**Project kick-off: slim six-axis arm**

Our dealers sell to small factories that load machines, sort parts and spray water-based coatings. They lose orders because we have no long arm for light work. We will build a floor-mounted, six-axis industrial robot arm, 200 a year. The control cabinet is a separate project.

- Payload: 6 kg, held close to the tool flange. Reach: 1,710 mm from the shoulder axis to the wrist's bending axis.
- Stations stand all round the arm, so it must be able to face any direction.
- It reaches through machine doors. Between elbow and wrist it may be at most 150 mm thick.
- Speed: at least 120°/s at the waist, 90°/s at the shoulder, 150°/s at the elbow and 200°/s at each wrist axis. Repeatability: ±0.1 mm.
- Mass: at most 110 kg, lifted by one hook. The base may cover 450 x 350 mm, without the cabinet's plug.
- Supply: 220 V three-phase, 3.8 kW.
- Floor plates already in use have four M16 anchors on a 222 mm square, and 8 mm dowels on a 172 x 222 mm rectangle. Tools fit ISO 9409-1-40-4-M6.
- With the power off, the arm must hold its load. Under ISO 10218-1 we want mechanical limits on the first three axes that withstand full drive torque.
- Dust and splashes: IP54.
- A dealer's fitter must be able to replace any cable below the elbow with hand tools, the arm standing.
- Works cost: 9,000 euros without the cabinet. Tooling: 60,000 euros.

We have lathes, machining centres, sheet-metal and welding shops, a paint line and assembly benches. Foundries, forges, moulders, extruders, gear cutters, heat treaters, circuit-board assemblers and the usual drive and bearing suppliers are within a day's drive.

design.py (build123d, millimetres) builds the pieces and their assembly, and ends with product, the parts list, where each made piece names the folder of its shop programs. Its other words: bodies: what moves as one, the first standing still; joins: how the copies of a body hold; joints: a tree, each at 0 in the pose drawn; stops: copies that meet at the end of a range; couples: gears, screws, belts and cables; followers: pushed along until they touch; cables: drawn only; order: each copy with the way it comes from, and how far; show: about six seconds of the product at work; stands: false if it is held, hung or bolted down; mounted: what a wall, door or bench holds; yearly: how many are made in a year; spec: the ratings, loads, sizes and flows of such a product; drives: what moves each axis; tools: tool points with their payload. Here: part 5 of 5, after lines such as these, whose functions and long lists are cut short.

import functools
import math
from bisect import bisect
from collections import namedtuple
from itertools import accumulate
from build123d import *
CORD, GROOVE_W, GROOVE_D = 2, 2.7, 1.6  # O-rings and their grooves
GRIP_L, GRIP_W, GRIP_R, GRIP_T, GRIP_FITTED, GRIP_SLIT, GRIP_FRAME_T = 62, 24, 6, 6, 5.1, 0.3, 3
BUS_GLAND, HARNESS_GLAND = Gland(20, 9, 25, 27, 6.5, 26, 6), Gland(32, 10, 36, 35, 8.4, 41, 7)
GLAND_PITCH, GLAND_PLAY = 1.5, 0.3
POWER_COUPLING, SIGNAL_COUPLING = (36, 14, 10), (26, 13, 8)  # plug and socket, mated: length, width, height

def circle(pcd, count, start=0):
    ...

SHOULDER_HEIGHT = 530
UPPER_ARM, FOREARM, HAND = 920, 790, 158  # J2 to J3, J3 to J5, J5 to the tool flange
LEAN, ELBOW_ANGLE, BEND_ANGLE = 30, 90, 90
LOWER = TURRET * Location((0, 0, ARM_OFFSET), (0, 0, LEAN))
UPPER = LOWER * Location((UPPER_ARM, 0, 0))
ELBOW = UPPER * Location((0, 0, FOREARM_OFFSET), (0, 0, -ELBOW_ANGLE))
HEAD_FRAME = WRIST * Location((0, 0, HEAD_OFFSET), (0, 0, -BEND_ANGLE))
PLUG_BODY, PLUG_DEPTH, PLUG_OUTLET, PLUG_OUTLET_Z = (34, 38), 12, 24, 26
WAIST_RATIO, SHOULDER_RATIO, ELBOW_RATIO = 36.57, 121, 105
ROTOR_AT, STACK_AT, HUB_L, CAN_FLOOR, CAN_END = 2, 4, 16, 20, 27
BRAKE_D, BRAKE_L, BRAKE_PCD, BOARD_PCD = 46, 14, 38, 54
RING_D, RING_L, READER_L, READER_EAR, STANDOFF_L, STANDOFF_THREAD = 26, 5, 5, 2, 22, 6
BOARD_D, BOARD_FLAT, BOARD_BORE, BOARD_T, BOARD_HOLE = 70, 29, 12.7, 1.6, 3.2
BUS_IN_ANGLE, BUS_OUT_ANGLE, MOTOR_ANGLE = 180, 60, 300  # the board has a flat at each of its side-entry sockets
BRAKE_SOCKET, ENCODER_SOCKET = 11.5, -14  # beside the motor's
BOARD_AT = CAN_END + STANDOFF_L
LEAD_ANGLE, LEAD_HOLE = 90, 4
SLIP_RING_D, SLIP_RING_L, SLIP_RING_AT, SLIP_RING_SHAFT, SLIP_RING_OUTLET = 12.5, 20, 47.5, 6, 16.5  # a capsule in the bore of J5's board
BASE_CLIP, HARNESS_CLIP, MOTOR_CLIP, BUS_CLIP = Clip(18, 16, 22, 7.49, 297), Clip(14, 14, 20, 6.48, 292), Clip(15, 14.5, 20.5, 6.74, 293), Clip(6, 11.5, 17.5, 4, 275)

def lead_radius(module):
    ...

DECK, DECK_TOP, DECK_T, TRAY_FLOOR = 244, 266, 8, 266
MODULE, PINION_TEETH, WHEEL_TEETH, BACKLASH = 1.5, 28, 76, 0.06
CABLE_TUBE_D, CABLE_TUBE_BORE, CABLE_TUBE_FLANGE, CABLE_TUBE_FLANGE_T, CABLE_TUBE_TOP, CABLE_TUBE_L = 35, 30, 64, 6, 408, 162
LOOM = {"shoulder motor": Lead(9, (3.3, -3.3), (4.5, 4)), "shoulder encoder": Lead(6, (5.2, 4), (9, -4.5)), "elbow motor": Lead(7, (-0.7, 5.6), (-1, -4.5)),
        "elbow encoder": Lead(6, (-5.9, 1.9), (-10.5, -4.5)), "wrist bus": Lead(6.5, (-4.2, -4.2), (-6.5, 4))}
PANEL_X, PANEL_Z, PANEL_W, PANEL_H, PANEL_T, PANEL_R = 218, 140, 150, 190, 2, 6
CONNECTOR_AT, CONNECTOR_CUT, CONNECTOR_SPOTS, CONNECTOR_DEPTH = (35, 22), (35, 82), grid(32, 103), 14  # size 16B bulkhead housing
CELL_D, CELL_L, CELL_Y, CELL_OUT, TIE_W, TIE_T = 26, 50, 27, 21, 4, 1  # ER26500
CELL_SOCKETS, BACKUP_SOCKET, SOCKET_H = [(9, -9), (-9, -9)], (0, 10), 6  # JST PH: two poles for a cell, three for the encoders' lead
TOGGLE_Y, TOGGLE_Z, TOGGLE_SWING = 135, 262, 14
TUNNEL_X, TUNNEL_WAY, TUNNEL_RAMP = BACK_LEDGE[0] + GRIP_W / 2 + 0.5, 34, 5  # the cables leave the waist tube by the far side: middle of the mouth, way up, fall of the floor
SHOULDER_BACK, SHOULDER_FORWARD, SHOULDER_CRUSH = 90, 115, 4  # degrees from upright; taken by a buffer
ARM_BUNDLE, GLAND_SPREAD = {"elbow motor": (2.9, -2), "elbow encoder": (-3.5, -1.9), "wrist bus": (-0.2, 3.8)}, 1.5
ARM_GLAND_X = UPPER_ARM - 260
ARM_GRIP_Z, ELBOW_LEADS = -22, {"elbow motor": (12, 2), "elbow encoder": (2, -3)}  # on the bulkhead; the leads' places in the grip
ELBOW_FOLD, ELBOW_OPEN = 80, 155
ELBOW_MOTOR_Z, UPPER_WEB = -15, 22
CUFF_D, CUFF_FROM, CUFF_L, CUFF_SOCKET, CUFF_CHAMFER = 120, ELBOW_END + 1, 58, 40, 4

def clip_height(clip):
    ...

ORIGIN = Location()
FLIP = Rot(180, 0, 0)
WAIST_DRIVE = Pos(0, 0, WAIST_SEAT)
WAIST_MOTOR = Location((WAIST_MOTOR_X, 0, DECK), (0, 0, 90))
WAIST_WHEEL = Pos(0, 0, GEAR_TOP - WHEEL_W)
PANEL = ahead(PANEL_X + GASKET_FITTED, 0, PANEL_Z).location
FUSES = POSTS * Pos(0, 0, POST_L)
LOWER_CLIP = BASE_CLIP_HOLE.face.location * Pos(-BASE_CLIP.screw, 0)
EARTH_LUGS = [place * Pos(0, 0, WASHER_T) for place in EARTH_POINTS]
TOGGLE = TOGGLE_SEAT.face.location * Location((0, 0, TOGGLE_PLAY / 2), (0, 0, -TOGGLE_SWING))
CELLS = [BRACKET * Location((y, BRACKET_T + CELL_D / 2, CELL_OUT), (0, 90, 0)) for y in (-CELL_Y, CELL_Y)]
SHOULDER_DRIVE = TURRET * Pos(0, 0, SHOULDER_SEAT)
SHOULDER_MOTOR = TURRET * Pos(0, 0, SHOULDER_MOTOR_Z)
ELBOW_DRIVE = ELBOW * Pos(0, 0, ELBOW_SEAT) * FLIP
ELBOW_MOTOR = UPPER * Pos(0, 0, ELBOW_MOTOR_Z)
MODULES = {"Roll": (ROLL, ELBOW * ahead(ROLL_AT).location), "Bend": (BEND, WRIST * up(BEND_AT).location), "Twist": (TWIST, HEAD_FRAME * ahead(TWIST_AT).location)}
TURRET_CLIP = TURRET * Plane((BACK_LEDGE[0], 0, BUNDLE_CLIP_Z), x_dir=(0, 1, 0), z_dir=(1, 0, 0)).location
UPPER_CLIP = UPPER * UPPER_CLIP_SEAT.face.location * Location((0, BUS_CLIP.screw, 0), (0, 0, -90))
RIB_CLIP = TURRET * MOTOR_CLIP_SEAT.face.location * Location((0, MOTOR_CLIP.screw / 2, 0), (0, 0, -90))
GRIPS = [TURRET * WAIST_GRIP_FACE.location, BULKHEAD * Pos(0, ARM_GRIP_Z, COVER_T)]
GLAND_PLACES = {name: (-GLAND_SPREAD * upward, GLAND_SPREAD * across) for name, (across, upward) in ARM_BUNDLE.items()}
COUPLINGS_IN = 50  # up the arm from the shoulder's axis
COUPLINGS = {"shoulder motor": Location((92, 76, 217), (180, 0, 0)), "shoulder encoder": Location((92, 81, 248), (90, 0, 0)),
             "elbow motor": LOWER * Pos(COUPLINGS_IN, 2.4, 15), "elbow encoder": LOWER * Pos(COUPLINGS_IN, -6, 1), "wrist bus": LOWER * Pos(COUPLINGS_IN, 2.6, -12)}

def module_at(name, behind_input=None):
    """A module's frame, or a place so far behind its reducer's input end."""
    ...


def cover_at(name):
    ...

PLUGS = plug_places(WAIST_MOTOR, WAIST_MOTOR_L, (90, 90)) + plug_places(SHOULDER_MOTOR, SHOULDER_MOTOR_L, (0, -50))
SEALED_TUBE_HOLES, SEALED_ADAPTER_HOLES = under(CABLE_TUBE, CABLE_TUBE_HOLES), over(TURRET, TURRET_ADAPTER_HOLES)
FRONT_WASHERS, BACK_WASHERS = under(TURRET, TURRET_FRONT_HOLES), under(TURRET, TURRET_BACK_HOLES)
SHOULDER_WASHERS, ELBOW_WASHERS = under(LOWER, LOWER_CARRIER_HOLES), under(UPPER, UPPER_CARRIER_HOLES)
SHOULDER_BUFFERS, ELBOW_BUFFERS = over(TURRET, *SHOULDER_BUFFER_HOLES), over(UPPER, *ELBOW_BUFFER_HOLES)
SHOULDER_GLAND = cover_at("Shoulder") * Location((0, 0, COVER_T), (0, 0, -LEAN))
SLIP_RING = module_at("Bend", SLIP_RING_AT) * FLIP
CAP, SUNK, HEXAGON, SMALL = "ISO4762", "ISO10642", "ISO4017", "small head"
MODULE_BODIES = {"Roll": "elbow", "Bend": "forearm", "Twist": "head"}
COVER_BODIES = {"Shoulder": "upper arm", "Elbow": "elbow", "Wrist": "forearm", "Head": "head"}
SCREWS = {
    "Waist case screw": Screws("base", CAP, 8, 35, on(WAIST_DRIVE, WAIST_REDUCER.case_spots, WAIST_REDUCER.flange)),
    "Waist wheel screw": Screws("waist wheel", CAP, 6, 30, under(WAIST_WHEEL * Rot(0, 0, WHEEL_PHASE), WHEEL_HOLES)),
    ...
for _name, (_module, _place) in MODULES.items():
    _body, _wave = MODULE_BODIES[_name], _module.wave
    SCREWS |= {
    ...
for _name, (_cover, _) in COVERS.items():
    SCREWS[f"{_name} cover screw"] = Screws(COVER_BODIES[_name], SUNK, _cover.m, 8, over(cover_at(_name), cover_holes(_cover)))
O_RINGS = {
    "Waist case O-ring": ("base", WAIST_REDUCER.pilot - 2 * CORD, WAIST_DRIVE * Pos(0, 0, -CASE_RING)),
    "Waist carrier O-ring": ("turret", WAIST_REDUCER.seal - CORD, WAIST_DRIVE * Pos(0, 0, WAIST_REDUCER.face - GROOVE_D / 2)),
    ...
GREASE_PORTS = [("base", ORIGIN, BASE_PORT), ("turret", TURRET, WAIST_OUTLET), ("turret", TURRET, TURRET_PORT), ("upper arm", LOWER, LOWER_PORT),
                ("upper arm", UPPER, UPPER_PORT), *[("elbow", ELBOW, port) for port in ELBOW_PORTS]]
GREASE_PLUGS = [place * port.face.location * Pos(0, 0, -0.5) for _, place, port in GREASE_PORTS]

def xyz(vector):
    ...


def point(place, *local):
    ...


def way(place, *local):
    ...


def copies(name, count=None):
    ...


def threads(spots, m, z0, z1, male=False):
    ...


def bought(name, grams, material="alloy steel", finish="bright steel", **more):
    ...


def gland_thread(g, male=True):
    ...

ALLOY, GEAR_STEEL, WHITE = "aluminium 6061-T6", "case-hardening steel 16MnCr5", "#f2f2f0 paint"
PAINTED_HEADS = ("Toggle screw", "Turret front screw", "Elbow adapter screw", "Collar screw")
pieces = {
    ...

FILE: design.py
    "Cable gland": bought("split cable gland M20 x 1.5 with a slit insert for a cable of 6.5 mm, IP66", 13, "PA6", "light grey plastic", threads=gland_thread(BUS_GLAND)),
    "Harness gland": bought("split cable gland M32 x 1.5 with a slit insert for three cables of 6 to 7 mm, IP66", 34, "PA6", "light grey plastic", threads=gland_thread(HARNESS_GLAND)),
    **{name: bought(f"gland locknut M{g.d} x {GLAND_PITCH}", grams, "PA6", "light grey plastic", threads=gland_thread(g, False))
       for name, g, grams in (("Gland nut", BUS_GLAND, 2), ("Harness gland nut", HARNESS_GLAND, 5.5))},
    **{name: {"bought": f"ORING {inside}x{CORD}"} for name, (_, inside, _) in O_RINGS.items()},
    **{name: {"bought": f"{s.standard} M{s.m}x{s.length}"} | ({"finish": WHITE} if s.standard == SUNK or name in PAINTED_HEADS else {}) for name, s in SCREWS.items() if s.standard != SMALL},
    "Twist rotor screw": bought("small-head socket cap screw M3 x 20, head 4.5 x 3, key 2, class 12.9", 1.2, finish="blackened steel", threads=threads([(0, 0)], 3, 0, -20, True)),
}

bodies = {
    "base": [],
    "waist wheel": ["Waist wheel-1", "Waist reducer input-1", "Wheel bearing inner ring-1"],
    "waist rotor": ["Waist motor shaft-1", "Waist pinion-1", "Pinion washer-1", "Long key-1"],
    "turret": ["Turret-1", "Waist reducer carrier-1", "Cable tube-1", "Harness clip-1", "Harness clip lining-1", "Shoulder adapter-1", "Shoulder motor-1", "Motor plug-3", "Motor plug-4", "Shoulder reducer case-1",
               *copies("Small bonded seal", len(SEALED_TUBE_HOLES)), *copies("Large bonded seal", len(SEALED_ADAPTER_HOLES)), "Tube bush-1", "Waist grip-1", "Carrier dowel-1",
               *copies("Turret washer", len(FRONT_WASHERS + BACK_WASHERS)), *copies("Shoulder buffer", 2), "Grip frame-1", "Motor clip-1", "Motor clip lining-1"],
    "toggle": ["Stop toggle-1"],
    "shoulder rotor": ["Shoulder motor shaft-1", "Shoulder input gear-1", "Long key-2"],
    "upper arm": ["Lower hub-1", "Upper arm tube-1", "Upper hub-1", "Shoulder reducer carrier-1", "Harness gland-1", "Harness gland nut-1", "Cable gland-1", "Bus clip-1", "Bus clip lining-1", "Arm grip-1",
                  "Elbow adapter-1", "Elbow motor-1", "Elbow reducer carrier-1", "Shoulder dowel-1", "Carrier dowel-2", *copies("Elbow buffer", 2),
                  "Arm bulkhead-1", *copies("Clinch nut", 2), "Grip frame-2", "Power coupling-2", "Signal coupling-2", "Bus coupling-1",
                  *copies("Shoulder washer", len(SHOULDER_WASHERS)), *copies("Elbow washer", len(ELBOW_WASHERS))],
    "elbow rotor": ["Elbow motor shaft-1", "Elbow input gear-1", "Short key-1"],
    "elbow": ["Elbow housing-1", "Elbow reducer case-1", "Dust ring-1", "Cable gland-2", "Gland nut-1", "Bearing housing-1", "Forearm bearing outer ring-1", "Outer clamp ring-1",
              "Seal ring-1", "Forearm seal-1", "Grease nipple-1"],
    "forearm": ["Forearm collar-1", "Forearm tube-1", "Wrist housing-1", "Roll reducer output-1", "Roll hub-1", "Forearm bearing inner ring-1", "Inner clamp ring-1", "Roll flange-1",
                "Output dowel-1", *copies("Forearm dowel", 2), "Roll quill-1", "Flex plate-1", "Roll liner-1", "Liner bush-1", "Liner bush-2", "Slip ring stator-1"],
    "head": ["Wrist head-1", "Bend reducer output-1", "Output dowel-2", "Nose-1", "Nose seal-1", "Cable liner-1", "Liner bush-3", "Liner bush-4", "Slip ring rotor-1"],
    "flange": ["Tool flange-1", "Twist reducer output-1", "Output dowel-3"],
}
for _k, (_name, _body) in enumerate(MODULE_BODIES.items(), 1):
    bodies[_body] += [f"{_name} reducer housing-1", f"{_name} can-1", f"{_name} stator-1", f"Rear bearing outer ring-{_k}", f"Brake-{_k}", f"Encoder reader-{_k}", f"Driver board-{_k}", *copies("Standoff", 3 * _k)[-3:]]
    bodies[f"{_name.lower()} rotor"] = [f"{_name} reducer input-1", f"{_name} shaft-1", f"{_name} rotor-1", f"Rear bearing inner ring-{_k}", f"Brake disc-{_k}", f"Encoder ring-{_k}"]
for _name, _body in COVER_BODIES.items():
    bodies[_body] += [f"{_name} cover-1", f"{_name} gasket-1"]
for _name, _screws in SCREWS.items():
    bodies[_screws.body] += copies(_name)
for _name, (_body, _, _) in O_RINGS.items():
    bodies[_body].append(f"{_name}-1")
for _copy, (_body, _, _) in zip(copies("Grease plug", len(GREASE_PORTS)), GREASE_PORTS):
    bodies[_body].append(_copy)

NEAR, FAR, ABOVE, BELOW, FRONT, BACK = [0, -1, 0], [0, 1, 0], [0, 0, 1], [0, 0, -1], [-1, 0, 0], [1, 0, 0]
ALONG_ARM, ALONG_FOREARM, ALONG_HAND = way(LOWER, 1, 0, 0), way(ELBOW, 1, 0, 0), way(HEAD_FRAME, 1, 0, 0)


def hinge(name, parent, moves, place, axis, limits=None):
    return {"name": name, "type": "hinge", "on": parent, "moves": moves, "at": xyz(place.position), "axis": axis} | ({"range": limits} if limits else {})


joints = [
    hinge("waist", "base", "turret", WAIST_DRIVE, ABOVE, [-180, 180]),
    hinge("shoulder", "turret", "upper arm", SHOULDER_DRIVE, NEAR, [LEAN - SHOULDER_BACK, LEAN + SHOULDER_FORWARD]),  # further forward, the arm's collar meets the turret's foot
    hinge("elbow", "upper arm", "elbow", ELBOW_DRIVE, NEAR, [-ELBOW_OPEN, ELBOW_FOLD]),
    hinge("roll", "elbow", "forearm", module_at("Roll"), ALONG_FOREARM, [-170, 170]),
    hinge("bend", "forearm", "head", module_at("Bend"), NEAR, [-180 - BEND_ANGLE, 180 - BEND_ANGLE]),
    hinge("twist", "head", "flange", module_at("Twist"), ALONG_HAND, [-360, 360]),
    hinge("toggle", "base", "toggle", TOGGLE, FAR, [0, 2 * TOGGLE_SWING]),
    hinge("waist wheel", "base", "waist wheel", WAIST_WHEEL, ABOVE),
    hinge("waist rotor", "base", "waist rotor", WAIST_MOTOR, ABOVE),
    hinge("shoulder rotor", "turret", "shoulder rotor", SHOULDER_MOTOR, NEAR),
    hinge("elbow rotor", "upper arm", "elbow rotor", ELBOW_MOTOR, NEAR),
    hinge("roll rotor", "elbow", "roll rotor", module_at("Roll"), ALONG_FOREARM),
    hinge("bend rotor", "forearm", "bend rotor", module_at("Bend"), NEAR),
    hinge("twist rotor", "head", "twist rotor", module_at("Twist"), ALONG_HAND),
]
followers = [{"joint": "toggle", "between": ["Stop toggle-1", "Turret-1"], "pushed": True}]
stops = [{"joint": "toggle", "at": at, "between": ["Stop toggle-1", "Base-1"]} for at in (0, 2 * TOGGLE_SWING)]
couples = [
    {"follows": "waist wheel", "drive": "waist", "ratio": -WAIST_RATIO, "between": ["Waist reducer input-1", "Waist reducer carrier-1"], "unit": True},
    {"follows": "waist rotor", "drive": "waist wheel", "ratio": -WHEEL_TEETH / PINION_TEETH, "between": ["Waist pinion-1", "Waist wheel-1"]},
    {"follows": "shoulder rotor", "drive": "shoulder", "ratio": SHOULDER_RATIO, "between": ["Shoulder input gear-1", "Shoulder reducer carrier-1"], "unit": True},
    {"follows": "elbow rotor", "drive": "elbow", "ratio": 1 - ELBOW_RATIO, "between": ["Elbow input gear-1", "Elbow reducer case-1"], "unit": True},  # the case is the output
    *[{"follows": f"{name.lower()} rotor", "drive": name.lower(), "ratio": -module.ratio, "between": [f"{name} reducer input-1", f"{name} reducer output-1"], "unit": True}
      for name, (module, _) in MODULES.items()],
]
# Torques are the reducers' own limits, or what the motor gives through them where that is less.
# All of J2's torque tilts J1's bearing. The controller takes 0.3 s to bring J2 to speed, which asks 870 N m of the 980 allowed; an emergency stop asks 1450 of 1960.
drives = [{"joint": joint, "by": by, "rated": rated, "peak": peak, "speed": speed, "brake": True} for joint, by, rated, peak, speed in (
    ("waist", ["Waist motor-1", "Waist motor shaft-1"], 265, 660, 145), ("shoulder", ["Shoulder motor-1", "Shoulder motor shaft-1"], 540, 1350, 105),
    ("elbow", ["Elbow motor-1", "Elbow motor shaft-1"], 167, 412, 170), ("roll", ["Roll stator-1", "Roll rotor-1"], 34, 74, 260),
    ("bend", ["Bend stator-1", "Bend rotor-1"], 24, 54, 240), ("twist", ["Twist stator-1", "Twist rotor-1"], 7.8, 23, 375))]

joins = [
    ["Cable tube seal-1", "Base-1", "press"], ["Nose seal-1", "Nose-1", "press"], ["Forearm seal-1", "Seal ring-1", "press"],
    ["Wheel bearing inner ring-1", "Waist wheel-1", "press"], ["Wheel bearing outer ring-1", "Base-1", "glue"],  # the outer ring finds its own height, in retaining compound
    *[[copy, "Connector panel-1", "press"] for copy in ("Earth stud-1", "Board post-1", "Board post-2")], *[[copy, "Arm bulkhead-1", "press"] for copy in copies("Clinch nut", 2)],  # self-clinching
    ["Forearm bearing inner ring-1", "Roll hub-1", "press"],
    *[[pin, seat, "press"] for name, seats in (("Toggle pin", ["Base-1"]), ("Forearm dowel", ["Roll hub-1", "Forearm collar-1"]),
                                               ("Carrier dowel", ["Waist reducer carrier-1", "Elbow reducer carrier-1"]), ("Shoulder dowel", ["Shoulder reducer carrier-1"]),
                                               ("Output dowel", [f"{name} reducer output-1" for name in MODULES])) for pin, seat in zip(copies(name, len(seats)), seats)],
    *[[copy, seat, "glue"] for name, seat in (("Shoulder buffer", "Turret-1"), ("Elbow buffer", "Upper hub-1")) for copy in copies(name, 2)],  # medium retaining compound
    ["Tube bush-1", "Cable tube-1", "press"], *[[bush, pipe, "press"] for bush, pipe in zip(copies("Liner bush", 4), ["Roll liner-1"] * 2 + ["Cable liner-1"] * 2)],
    ["Slip ring rotor-1", "Liner bush-3", "press"], ["Slip ring stator-1", "Driver board-2", "glue"],  # a soft bead of silicone, so that the capsule follows its rotor
    ["Arm bulkhead-1", "Upper arm tube-1", "glue"],
    ["Dust ring-1", "Elbow housing-1", "glue"],  # a bead of silicone, so that it can be prised off the case's screws
    ["Roll liner-1", "Roll quill-1", "glue"], ["Cable liner-1", "Wrist head-1", "glue"],  # set square in a fixture
    # The lands carry the tubes' bending. Epoxy, on etched and primed faces, and four screws at each end each carry their twist.
    # The screws' bare countersinks earth tube and lower hub to the upper hub, and so to the elbow motor's earth core.
    ["Upper arm tube-1", "Lower hub-1", "glue"], ["Upper arm tube-1", "Upper hub-1", "glue"], ["Forearm tube-1", "Forearm collar-1", "glue"], ["Forearm tube-1", "Wrist housing-1", "glue"],
    *[[f"Cable tie-{k}", other, "tie"] for k in (1, 2) for other in (f"Encoder cell-{k}", "Battery bracket-1")],
    *[join for k, name in enumerate(MODULES, 1) for join in (  # retaining compound; a worn module is changed whole
        [f"{name} stator-1", f"{name} can-1", "glue"], [f"{name} rotor-1", f"{name} shaft-1", "glue"], [f"Rear bearing outer ring-{k}", f"{name} can-1", "glue"],
        [f"Rear bearing inner ring-{k}", f"{name} shaft-1", "glue"], [f"Brake disc-{k}", f"{name} shaft-1", "glue"], [f"Encoder ring-{k}", f"{name} shaft-1", "glue"])],
]


def put(names, coming_from=None, travel=None):
    step = {"put": [name if name[0] == "@" or name[-1].isdigit() else f"{name}-1" for name in ([names] if isinstance(names, str) else names)]}
    return step | ({"from": coming_from, "travel": travel} if coming_from else {})


def screw_in(name, travel=80, which=slice(None)):
    return put(copies(name)[which], way(SCREWS[name].places[which][0]), travel)


def one_by_one(name, travel=40):
    return [screw_in(name, travel, slice(k, k + 1)) for k in range(len(SCREWS[name].places))]


def plug_in(k, travel=30):
    return put(f"Grease plug-{k}", way(GREASE_PLUGS[k - 1]), travel)


def group(name, steps, coming_from, travel):
    return [{"group": name, "steps": steps}, put(f"@{name}", coming_from, travel)]


def minus(direction):
    return [-v + 0.0 for v in direction]


def motor_steps(joint, key, place):
    return [put([f"{joint} motor", f"{joint} motor shaft"]), put(f"{joint} motor O-ring", way(place), 70), put(key, way(place, 1, 0, 0), 90)]


def module_steps(name, k):
    front = way(module_at(name))
    rear = minus(front)
    return group(f"{name.lower()} module", [
        put([f"{name} reducer housing", f"{name} reducer output", f"{name} reducer input"]),
        *group(f"{name.lower()} rotor shaft", [put(f"{name} shaft"), put(f"{name} rotor", rear, 60)], rear, 30), screw_in(f"{name} rotor screw"),
        *group(f"{name.lower()} stator can", [put(f"{name} can"), put([f"Rear bearing outer ring-{k}", f"Rear bearing inner ring-{k}"], front, 80), put(f"{name} stator", front, 80)], rear, 100),
        screw_in(f"{name} reducer screw"), put([f"Brake-{k}", f"Brake disc-{k}"], rear, 40), screw_in(f"{name} brake screw"),
        put([f"Encoder reader-{k}", f"Encoder ring-{k}"], rear, 30), screw_in(f"{name} reader screw"),
        put(copies("Standoff", 3 * k)[-3:], rear, 30), put(f"Driver board-{k}", rear, 30), screw_in(f"{name} board screw"), put(f"Output dowel-{k}", front, 20),
    ], front, 150)


def liner_steps(name, k, front, travel):
    return [put(name, minus(front), travel), put(f"Liner bush-{2 * k - 1}", minus(front), 20), put(f"Liner bush-{2 * k}", front, 100)]


def buffer_steps(name, places):
    return [put(copy, way(place), 20) for copy, place in zip(copies(name, len(places)), places)]


def cover_steps(name, *fittings):
    out = way(cover_at(name))
    cover = group(f"{name.lower()} cover", [put(f"{name} cover"), *fittings], out, 60) if fittings else [put(f"{name} cover", out, 60)]
    return [put(f"{name} gasket", out, 60), *cover, screw_in(f"{name} cover screw", 60)]


# The harness is made and tested on the bench, plugs on: the base's loom on its connector, two leads each for J2 and J3, and the arm's bus.
# Each is drawn in by its small plugs, which pass the waist tube, the grips' windows and the glands' holes; the slit grips and split glands then close round it.
# So a lead is changed with the arm standing. Only the two short leads through the wrist's liners have their contacts clicked in afterwards.
# The seal ring is bedded in flange sealant. The order leaves out the leads, the sealant and the greasing
order = [
    put("Base"), put("Cable tube seal", ABOVE, 140), put(["Base clip", "Base clip lining"], BELOW, 260), screw_in("Base clip screw", 260),
    put("Earth washer-2", BELOW, 260), put("Earth lug-2", BELOW, 260), screw_in("Earth screw", 260),
    put("Toggle pin", FAR, 40), put("Stop toggle", FAR, 30), put("Toggle washer", FAR, 20), screw_in("Toggle screw"),
    put("Large bonded seal-9", BACK, 20), screw_in("Drain screw"),
    *group("waist reducer", [put(["Waist reducer case", "Waist reducer carrier", "Waist reducer input"]), put("Waist case O-ring", BELOW, 70), put(["Waist carrier O-ring", "Carrier dowel-1"], ABOVE, 20),
                             put("Waist wheel", BELOW, 30), screw_in("Waist wheel screw"), put(["Wheel bearing outer ring", "Wheel bearing inner ring"], BELOW, 20)], ABOVE, 140),
    screw_in("Waist case screw"),
    *group("waist motor", [*motor_steps("Waist", "Long key-1", WAIST_MOTOR), put("Waist pinion", ABOVE, 70), put("Pinion washer", ABOVE, 20), screw_in("Pinion screw"),
                           put(["Motor plug-1", "Motor plug-2"], way(WAIST_MOTOR, 0, 1, 0), 30)], BELOW, 340), screw_in("Waist motor screw", 280), plug_in(1),
    *group("turret", [put("Turret"), *group("cable tube", [put("Cable tube"), put("Cable tube O-ring", ABOVE, 20), put("Tube bush", BELOW, 20)], BELOW, 50),
                      put(copies("Small bonded seal", len(SEALED_TUBE_HOLES)), BELOW, 180), screw_in("Cable tube screw", 180),
                      *group("shoulder adapter", [put("Shoulder adapter"), put("Shoulder adapter O-ring", FAR, 20)], NEAR, 130),
                      put(copies("Large bonded seal", len(SEALED_ADAPTER_HOLES)), FAR, 160), screw_in("Shoulder adapter screw", 160), plug_in(2), plug_in(3),
                      *buffer_steps("Shoulder buffer", SHOULDER_BUFFERS)], ABOVE, 180),
    put(copies("Turret washer", len(FRONT_WASHERS + BACK_WASHERS)), ABOVE, 280), screw_in("Turret front screw", 280), screw_in("Turret back screw", 280),
    put("Waist grip", ABOVE, 240), put("Grip frame-1", ABOVE, 240), screw_in("Waist grip screw"),
    put(["Harness clip", "Harness clip lining"], ABOVE, 40), screw_in("Turret clip screw"), put(["Motor clip", "Motor clip lining"], FAR, 60), screw_in("Motor clip screw"),
    *group("shoulder reducer", [put(["Shoulder reducer case", "Shoulder reducer carrier", "Shoulder input gear"]), put("Shoulder case O-ring", NEAR, 50),
                                put(["Shoulder carrier O-ring", "Shoulder dowel"], FAR, 20)], FAR, 190),
    screw_in("Shoulder case screw", 160),
    *group("shoulder motor", motor_steps("Shoulder", "Long key-2", SHOULDER_MOTOR), NEAR, 160), screw_in("Shoulder motor screw", 300), screw_in("Shoulder gear screw", 120),
    put(["Motor plug-3", "Motor plug-4"], BACK, 30),
    *group("upper arm", [put("Lower hub"), put("Upper arm tube", ALONG_ARM, 90),
                         *group("bulkhead", [put("Arm bulkhead"), put(copies("Clinch nut", 2), minus(ALONG_ARM), 20), put("Arm grip", ALONG_ARM, 20), put("Grip frame-2", ALONG_ARM, 20),
                                             screw_in("Arm grip screw")], ALONG_ARM, 30),
                         put("Upper hub", ALONG_ARM, 70), *one_by_one("Arm tube screw"),
                         put("Cable gland-1", FAR, 30), put(["Bus clip", "Bus clip lining"], FAR, 30), screw_in("Arm clip screw"), plug_in(5), *buffer_steps("Elbow buffer", ELBOW_BUFFERS)], FAR, 120),
    put(copies("Shoulder washer", len(SHOULDER_WASHERS)), FAR, 180), screw_in("Shoulder carrier screw", 180), plug_in(4, 150),
    *group("elbow", [put("Elbow housing"), *group("elbow reducer", [put(["Elbow reducer case", "Elbow reducer carrier", "Elbow input gear"]), put("Elbow case O-ring", FAR, 40),
                                                                    put(["Elbow carrier O-ring", "Carrier dowel-2"], NEAR, 70)], NEAR, 90), screw_in("Elbow case screw", 100),
                     put("Dust ring", NEAR, 80)], FAR, 110),
    put(copies("Elbow washer", len(ELBOW_WASHERS)), NEAR, 140), screw_in("Elbow carrier screw", 140),
    *group("elbow adapter", [put("Elbow adapter"), put("Elbow adapter O-ring", FAR, 20)], NEAR, 100), screw_in("Elbow adapter screw", 100),
    *group("elbow motor", motor_steps("Elbow", "Short key", ELBOW_MOTOR), NEAR, 120), screw_in("Elbow motor screw", 200), screw_in("Elbow gear screw", 260), plug_in(6, 160), plug_in(7, 160),
    *module_steps("Roll", 1), put("Bearing housing", ALONG_FOREARM, 70), put("Grease nipple", FAR, 30),
    *group("roll quill", [put("Roll quill"), *liner_steps("Roll liner", 1, ALONG_FOREARM, 70)], ALONG_FOREARM, 150), screw_in("Quill screw"),
    *group("roll hub", [put("Roll hub"), put("Forearm dowel-1", ALONG_FOREARM, 20), put(["Forearm bearing outer ring", "Forearm bearing inner ring"], ALONG_FOREARM, 40)], ALONG_FOREARM, 60),
    put("Outer clamp ring", ALONG_FOREARM, 40), put("Inner clamp ring", ALONG_FOREARM, 40),
    *group("seal ring", [put("Seal ring"), put("Forearm seal", minus(ALONG_FOREARM), 20)], ALONG_FOREARM, 30), screw_in("Roll can screw"),
    put("Roll flange", ALONG_FOREARM, 30), screw_in("Roll flange screw"),
    put("Flex plate", ALONG_FOREARM, 20), screw_in("Flex plate screw"),
    *group("collar", [put("Forearm collar"), put("Forearm dowel-2", minus(ALONG_FOREARM), 30)], ALONG_FOREARM, 40), screw_in("Collar screw"),  # while a straight driver reaches them
    *group("forearm", [put("Forearm tube"), put("Wrist housing", ALONG_FOREARM, 60)], ALONG_FOREARM, 60), *one_by_one("Forearm tube screw"),
    *module_steps("Bend", 2), screw_in("Bend can screw"), *group("head", [put("Wrist head"), *liner_steps("Cable liner", 2, FAR, 50)], FAR, 130), screw_in("Head screw", 120),
    put(["Slip ring stator", "Slip ring rotor"], NEAR, 50),
    *module_steps("Twist", 3), screw_in("Twist can screw"), *group("nose", [put("Nose"), put("Nose seal", ALONG_HAND, 20)], ALONG_HAND, 30), screw_in("Nose screw"),
    put("Tool flange", ALONG_HAND, 60), screw_in("Tool flange screw"),
    *cover_steps("Head"), *cover_steps("Wrist"), *cover_steps("Elbow", put("Cable gland-2", FAR, 20), put("Gland nut", NEAR, 20)),
    *[{"put": [copy], "path": [[-COUPLINGS_IN * v for v in ALONG_ARM], [0, 100, 0]]} for copy in ("Bus coupling-1", "Signal coupling-2", "Power coupling-2")],
    *cover_steps("Shoulder", put("Harness gland", FAR, 20), put("Harness gland nut", NEAR, 20)),
    put("Signal coupling-1", BELOW, 270), put("Power coupling-1", BELOW, 240),
    put("Panel gasket", BACK, 30),
    *group("panel", [put("Connector panel"), put(["Earth stud", "Board post-1", "Board post-2"], BACK, 20),
                     put("Heavy-duty connector", BACK, 30), screw_in("Connector screw"), put(copies("Lock nut", 4), FRONT, 30),
                     *group("cells", [put("Battery bracket"), put(copies("Encoder cell", 2), FRONT, 50), {"put": copies("Cable tie", 2), "in_place": "tied"}], FRONT, 30),
                     screw_in("Bracket screw"), put(["Lock nut-5", "Lock nut-6"], FRONT, 50), put("Fuse board", FRONT, 30), screw_in("Fuse board screw"),
                     put("Earth washer-1", FRONT, 30), put("Earth lug-1", FRONT, 30), put("Lock nut-7", FRONT, 30)], BACK, 70), screw_in("Panel screw"),
    put("Floor gasket", BELOW, 20), put("Floor cover", BELOW, 20), screw_in("Floor cover screw", 30),
]

# ---------------------------------------------------------------- cables

LOOP_BEHIND = 295  # the harness turns into the shoulder this far behind the waist axis, which leaves 0.36 m free between clip and gland
BESIDE_MOTOR = 75.5  # lane between the waist motor and the side box
LOOP_END = 20  # of the service loop in that lane
SOCKET_OUT, SOCKET_UP = BOARD_FLAT - 1, BOARD_T + 3.7  # mouths of the boards' side-entry sockets
SLIP_RING_UP = SLIP_RING_AT + SLIP_RING_OUTLET - BOARD_AT
WRIST_LEAD, SLIP_RING_LEAD = 5, 3.5  # fourteen loose cores in a braided sleeve; the slip ring's own twelve
INSERT = PANEL * Pos(*CONNECTOR_AT, PANEL_T - CONNECTOR_DEPTH)


def via(body_, place, *corners):
    return [(body_, (place * Pos(*corner)).position) for corner in corners]


def cable(d, corners, finish="black rubber"):
    """Straight runs between the corners, joined by bends of a little over three diameters' radius."""
    radius, spots = 3.2 * d, [spot for _, spot in corners]
    ways = [(b - a).normalized() for a, b in zip(spots, spots[1:])]
    through = [(corners[0][0], spots[0], ways[0])]
    for (body_, spot), coming, going in zip(corners[1:], ways, ways[1:]):
        reach = radius * math.tan(math.radians(coming.get_angle(going)) / 2)
        through += [(body_, spot - coming * reach, coming), (body_, spot + going * reach, going)] if reach > 0.5 else [(body_, spot, (coming + going).normalized())]
    through.append((corners[-1][0], spots[-1], ways[-1]))
    return {"d": d, "finish": finish, "through": [[body_, [round(v, 1) for v in spot], xyz(heading)] for body_, spot, heading in through]}


def beside(corners, offset):
    """The corners of a cable that starts at this offset from the middle of its bundle."""
    ways = [(b - a).normalized() for (_, a), (_, b) in zip(corners, corners[1:])]
    out = []
    for (body_, spot), coming, going in zip(corners, [ways[0], *ways], [*ways, ways[-1]]):
        offset -= coming * (offset.dot(coming + going) / coming.dot(coming + going))
        out.append((body_, spot + offset))
    return out


def to_waist_motor(height, side, plug, *slack):
    """Out of the connector's insert, and through a loop of (x, z) in the lane beside the motor, which lets the panel come off."""
    y = BESIDE_MOTOR + side
    lane = via("base", INSERT, (0, height, 0), (0, height, -20), (y - CONNECTOR_AT[0], height, -62))
    return lane + via("base", ORIGIN, *[(x, y, z) for x, z in slack]) + into_plug("base", plug, y - PLUG_OUTLET)


def into_plug(body_, plug, straight):
    return via(body_, plug, (PLUG_OUTLET + straight, 0, PLUG_OUTLET_Z), (PLUG_OUTLET, 0, PLUG_OUTLET_Z))


def coupling_end(body_, name, side, straight=0):
    """The corner at one end of a lead's coupling, or so far out from it."""
    length = (POWER_COUPLING if name.endswith("motor") else SIGNAL_COUPLING)[0]
    return via(body_, COUPLINGS[name], (side * (length / 2 + straight), 0, 0))

def through_the_base(name):
    """From the connector through a service loop to the clip, then free for 0.75 m round the pedestal and up the tube to the grip: the parts before and after the loop's top."""
    lead, clip, insert = LOOM[name], (LOWER_CLIP * Pos(0, 0, clip_height(BASE_CLIP))).position, INSERT.position
    middle = via("base", ORIGIN, (0, 0, DECK + 30), (0, 0, 165), (-42, 62, 150), (-98, 0, 150), (-42, -BESIDE_MOTOR, 170), (clip.X, -BESIDE_MOTOR, clip.Z), (clip.X, BESIDE_MOTOR, clip.Z),
                 (LOOP_END, BESIDE_MOTOR, clip.Z), (LOOP_END, BESIDE_MOTOR, insert.Z - 13), (138, BESIDE_MOTOR, insert.Z)) + via("base", INSERT, (0, 0, -23), (0, 0, 0))
    corners, (x, z), y = beside(middle, Vector(lead.bundled))[::-1], lead.gripped, lead.bundled[1]
    z += SHOULDER_HEIGHT + TUNNEL_X
    return corners[:5], corners[5:] + via("turret", ORIGIN, (x, y, CABLE_TUBE_TOP - 40), (x, y, z))


def out_of_grip(name, straight):
    x, z = LOOM[name].gripped
    return via("turret", GRIPS[0], (x, -z, GRIP_FITTED + straight))


def to_shoulder_motor(name, in_clip, straight, *corners):
    """Two leads: from the connector to the coupling, and from there up the waist and round the turret."""
    before, after = through_the_base(name)
    clipped = via("turret", RIB_CLIP, *[(in_clip, y, clip_height(MOTOR_CLIP)) for y in (18, -18)])
    return [before[:-1] + via("base", ORIGIN, (before[-1][1].X, before[-1][1].Y, COUPLINGS[name].position.Z)) + coupling_end("base", name, -1),
            coupling_end("base", name, 1) + coupling_end("base", name, 1, 10) + after + out_of_grip(name, straight) + clipped + [*corners]]


def into_the_arm(name, *corners):
    """Two leads: from the connector up the waist and through the shoulder's loop to the coupling, and from there up the arm."""
    before, after = through_the_base(name)
    across, upward = ARM_BUNDLE[name]
    clipped = sorted(via("turret", TURRET_CLIP, *[(across, y, clip_height(HARNESS_CLIP) + upward) for y in (-30, 10)]), key=lambda c: c[1].Y)
    in_gland = (SHOULDER_GLAND * Pos(*GLAND_PLACES[name])).position
    loop = via("turret", ORIGIN, (across, LOOP_BEHIND - upward, clipped[0][1].Z)) + via("upper arm", ORIGIN, *[(in_gland.X, y, in_gland.Z) for y in (LOOP_BEHIND - upward, in_gland.Y, COUPLINGS[name].position.Y)])
    return [before + after + out_of_grip(name, 8) + clipped + loop + coupling_end("upper arm", name, -1), coupling_end("upper arm", name, 1) + coupling_end("upper arm", name, 1, 60) + [*corners]]


def to_elbow_motor(name, *corners):
    return via("upper arm", GRIPS[1], *[(*ELBOW_LEADS[name], z) for z in (-70, 20)]) + via("upper arm", UPPER, *corners)


def on_board(name, *corners):
    """Corners as (radius, angle, height) on a driver board."""
    return via(MODULE_BODIES[name], module_at(name, BOARD_AT) * FLIP, *[(*circle(2 * r, 1, angle)[0], z) for r, angle, z in corners])


def bus_in(name, straight):
    return on_board(name, (SOCKET_OUT + straight, BUS_IN_ANGLE, SOCKET_UP), (SOCKET_OUT, BUS_IN_ANGLE, SOCKET_UP))


def bus_out(name, *loop):
    """From the board's second socket, and round to the axis."""
    return on_board(name, *[(r, BUS_OUT_ANGLE + angle, z) for r, angle, z in ((SOCKET_OUT, 0, SOCKET_UP), (47, 0, SOCKET_UP), *loop)])


def module_leads(name):
    module = MODULES[name][0]
    windings = STACK_AT + (module.motor.stack + module.motor.length) / 2 - BOARD_AT
    r, brake, reader, mouth = lead_radius(module), 8 - STANDOFF_L, BRAKE_L + READER_L / 2 - STANDOFF_L, BOARD_T + 2
    at_flat = functools.partial(via, MODULE_BODIES[name], module_at(name, BOARD_AT) * FLIP * Rot(0, 0, MOTOR_ANGLE))
    return [cable(3, on_board(name, (r, -LEAD_ANGLE, windings), (r, -LEAD_ANGLE, brake)) + at_flat((39, 0, brake), (39, 0, SOCKET_UP), (SOCKET_OUT, 0, SOCKET_UP)), "red rubber"),
            cable(2, at_flat((*circle(BRAKE_D, 1, 30)[0], brake), (37, BRAKE_SOCKET, brake), (37, BRAKE_SOCKET, mouth), (SOCKET_OUT, BRAKE_SOCKET, mouth)), "blue rubber"),
            cable(2, at_flat((*circle(BRAKE_D, 1, -48)[0], reader), (36, -26, reader), (36, ENCODER_SOCKET, mouth), (SOCKET_OUT, ENCODER_SOCKET, mouth)), "grey rubber")]


def into_fuse_board(socket):
    return via("base", FUSES, (*socket, BOARD_T + SOCKET_H + 24), (*socket, BOARD_T + SOCKET_H))


def cell_lead(side, socket):
    x, y, z = CELLS[0].position.X, side * (CELL_Y + CELL_L / 2), CELLS[0].position.Z
    return cable(2.5, via("base", ORIGIN, (x, y, z), (x, y + side * 14, z), (x - 20, y + side * 8, z + 20)) + into_fuse_board(socket), "red rubber")


def earth_lead(across, height, lug, *slack):
    return cable(3.5, via("base", INSERT, (across, height, 0), (across, height, -26)) + via("base", ORIGIN, *slack) + via("base", lug, (0, 44, 24), (0, 25, 2), (0, 15.5, 2)), "green rubber")


# Supply, all from the cabinet through the heavy-duty connector; its breaker and fuses guard every rail, and its two-channel stop relay takes power off the drives and drops every brake.
#   220 V three-phase from the cabinet's amplifiers: waist 4 A, shoulder 6 A (held to 15 A, which gives its peak torque), elbow 3 A; waist and elbow are held to their peak torques too, below the 12 A and 9 A that their motors could draw.
#   24 V, 2.2 A from the stop relay or the hold-to-run release buttons: the three servo brakes, each on a pair in its motor's power cable.
#   24 V, 0.6 A from the wrist's hold-to-run release button, which is fed only while the stop relay is out: the bus's release core, which opens the wrist's brakes without a controller.
#   5 V, 0.6 A from the amplifiers: the three absolute encoders, each on its own screened cable.
#   48 V, 12.5 A (25 A peak, 15 A fuse) from the cabinet's wrist supply, with a 56 V brake chopper on the arm's side of the stop contactor: the wrist bus.
#     Each pole has two contacts of the connector, then four cores of 0.5 mm2 on four contacts of each board's sockets (18 A).
#     It runs from board to board with a CAN pair; each board drives its motor (7.2 A, 14 A peak, two contacts a phase) and reads its encoder.
#     At J5 it passes a slip ring, with three rings a pole for J6's 3 A (6 A peak), and one for each other core.
#   48 V, 0.4 A from the stop relay's second channel, on the bus's enable core: the only feed of the boards' gate drivers, and in service of their brakes, which each controller must pulse open.
#   24 V, 0.2 A from the cabinet, ahead of the contactor, on the same bus: the boards' logic and encoders.
#   3.6 V, 0.4 mA from the two cells, each through a fuse and a diode on the fuse board: keeps the turn counts of all six encoders. Its lead joins their cables and the bus at the connector.
#   Earth: from the connector to a stud on the panel and to a screw in the base, and a core of each power cable to its motor.
# The cables are made for 360 degrees of twist a metre, and are clamped untwisted in the middle of each range. Between their clamps J1 asks 240 of them, J2 290, J3 300 and J4 230.
WAYS = {
    "shoulder motor": to_shoulder_motor("shoulder motor", -3, 30, *via("turret", ORIGIN, (148, 52, 468), (138, -80, 472)), *into_plug("turret", PLUGS[2], 70)),
    "shoulder encoder": to_shoulder_motor("shoulder encoder", 4.5, 22, *via("turret", ORIGIN, (144, 52, 452), (132, -100, 460), (100, -200, 480)), *into_plug("turret", PLUGS[3], 30)),
    "elbow motor": into_the_arm("elbow motor", *to_elbow_motor("elbow motor", (-62, 42, -30), (0, 44, -44), (0, 44, ELBOW_MOTOR_Z - 102))),
    "elbow encoder": into_the_arm("elbow encoder", *to_elbow_motor("elbow encoder", (-58, 40, -42), (-17, 43, -60), (-17, 43, ELBOW_MOTOR_Z - 136))),
    "wrist bus": into_the_arm("wrist bus", *via("upper arm", LOWER, (ARM_GLAND_X / 2, -24, -30), (ARM_GLAND_X, 0, 0), (ARM_GLAND_X, 0, 116)), *via("upper arm", UPPER_CLIP, *[(0, y, clip_height(BUS_CLIP)) for y in (-30, 24)]),
                              *via("upper arm", UPPER, (-67, 80, 120), (-67, 80, 294), (0, 0, 294)), *via("elbow", ELBOW, (0, 0, 46), (-55, -8, 22), (-55, -50, 0)), *bus_in("Roll", 24)),
}
cables = [
    cable(6, to_waist_motor(-28, 5, PLUGS[1], (40, 134), (40, 86), (110, 86), (110, 41))),  # waist encoder
    cable(9, to_waist_motor(-18, -4, PLUGS[0], (102, 144), (102, 30), (42, 30), (42, 95))),  # waist motor and brake
    *[cable(LOOM[name].d, corners) for name, leads in WAYS.items() for corners in leads],
    cable(WRIST_LEAD, bus_out("Roll", (47, 0, 38), (0, 0, 38), (0, 0, -3)) + via("forearm", ELBOW, (CUFF_FROM + 30, 0, 0)) + bus_in("Bend", 75)),  # bus from roll to bend
    cable(SLIP_RING_LEAD, bus_out("Bend", (49, 34, 5), (24, 50, SLIP_RING_UP), (SLIP_RING_D / 2, 50, SLIP_RING_UP))),  # on to the slip ring's stator
    cable(SLIP_RING_LEAD, via("head", SLIP_RING, (0, 0, -SLIP_RING_SHAFT))  # and from its rotor, which turns with the head, to twist
          + via("head", HEAD_FRAME, (0, 0, -20), (-36, -8, -22), (-36, 40, -22), (-22, 44, 26), (-62, 0, 26), (-30, -48, 6)) + bus_in("Twist", 19)),
    *[lead for name in MODULES for lead in module_leads(name)],
    cell_lead(-1, CELL_SOCKETS[0]), cell_lead(1, CELL_SOCKETS[1]),
    cable(2.5, via("base", INSERT, (-11, -14, 0), (-11, -14, -24)) + into_fuse_board(BACKUP_SOCKET), "red rubber"),  # backup to the encoders
    earth_lead(-11, 22, EARTH_LUGS[0]), earth_lead(-11, 34, EARTH_LUGS[1], (155, 10, 100), (155, -53, 100)),
]

product = {
    "name": "Six-axis industrial robot arm",
    "yearly": 200,
    "pieces": pieces, "bodies": bodies, "joins": joins, "joints": joints, "couples": couples, "followers": followers, "stops": stops, "drives": drives, "cables": cables, "order": order,
    "tools": [{"on": "Tool flange-1", "at": point(HEAD_FRAME, HAND, 0, 0), "payload_kg": 6}],
    "stands": False, "mounted": ["Base-1"],  # by four M16 anchors and two dowels, which belong to the floor
    "show": [
        {"move": {"waist": -40, "shoulder": 60, "elbow": 10, "bend": -70}, "seconds": 1.5},
        {"move": {"shoulder": 80, "elbow": 0, "bend": -50, "twist": 90}, "seconds": 0.8},
        {"move": {"waist": 20, "shoulder": 35, "elbow": -25, "roll": 90, "bend": -30, "twist": -90}, "seconds": 1.2},
        {"move": {"waist": 145, "shoulder": 85, "elbow": -30, "roll": 0, "bend": -25, "twist": 280}, "seconds": 1.4},
        {"move": {"waist": 0, "shoulder": 0, "elbow": 0, "bend": 0, "twist": 0}, "seconds": 1.6},
    ],
    "spec": {"grams": 84000,
             "volts": 220, "watts": 3800, "mates": [["Tool flange-1", "PCD 40"]]},
}
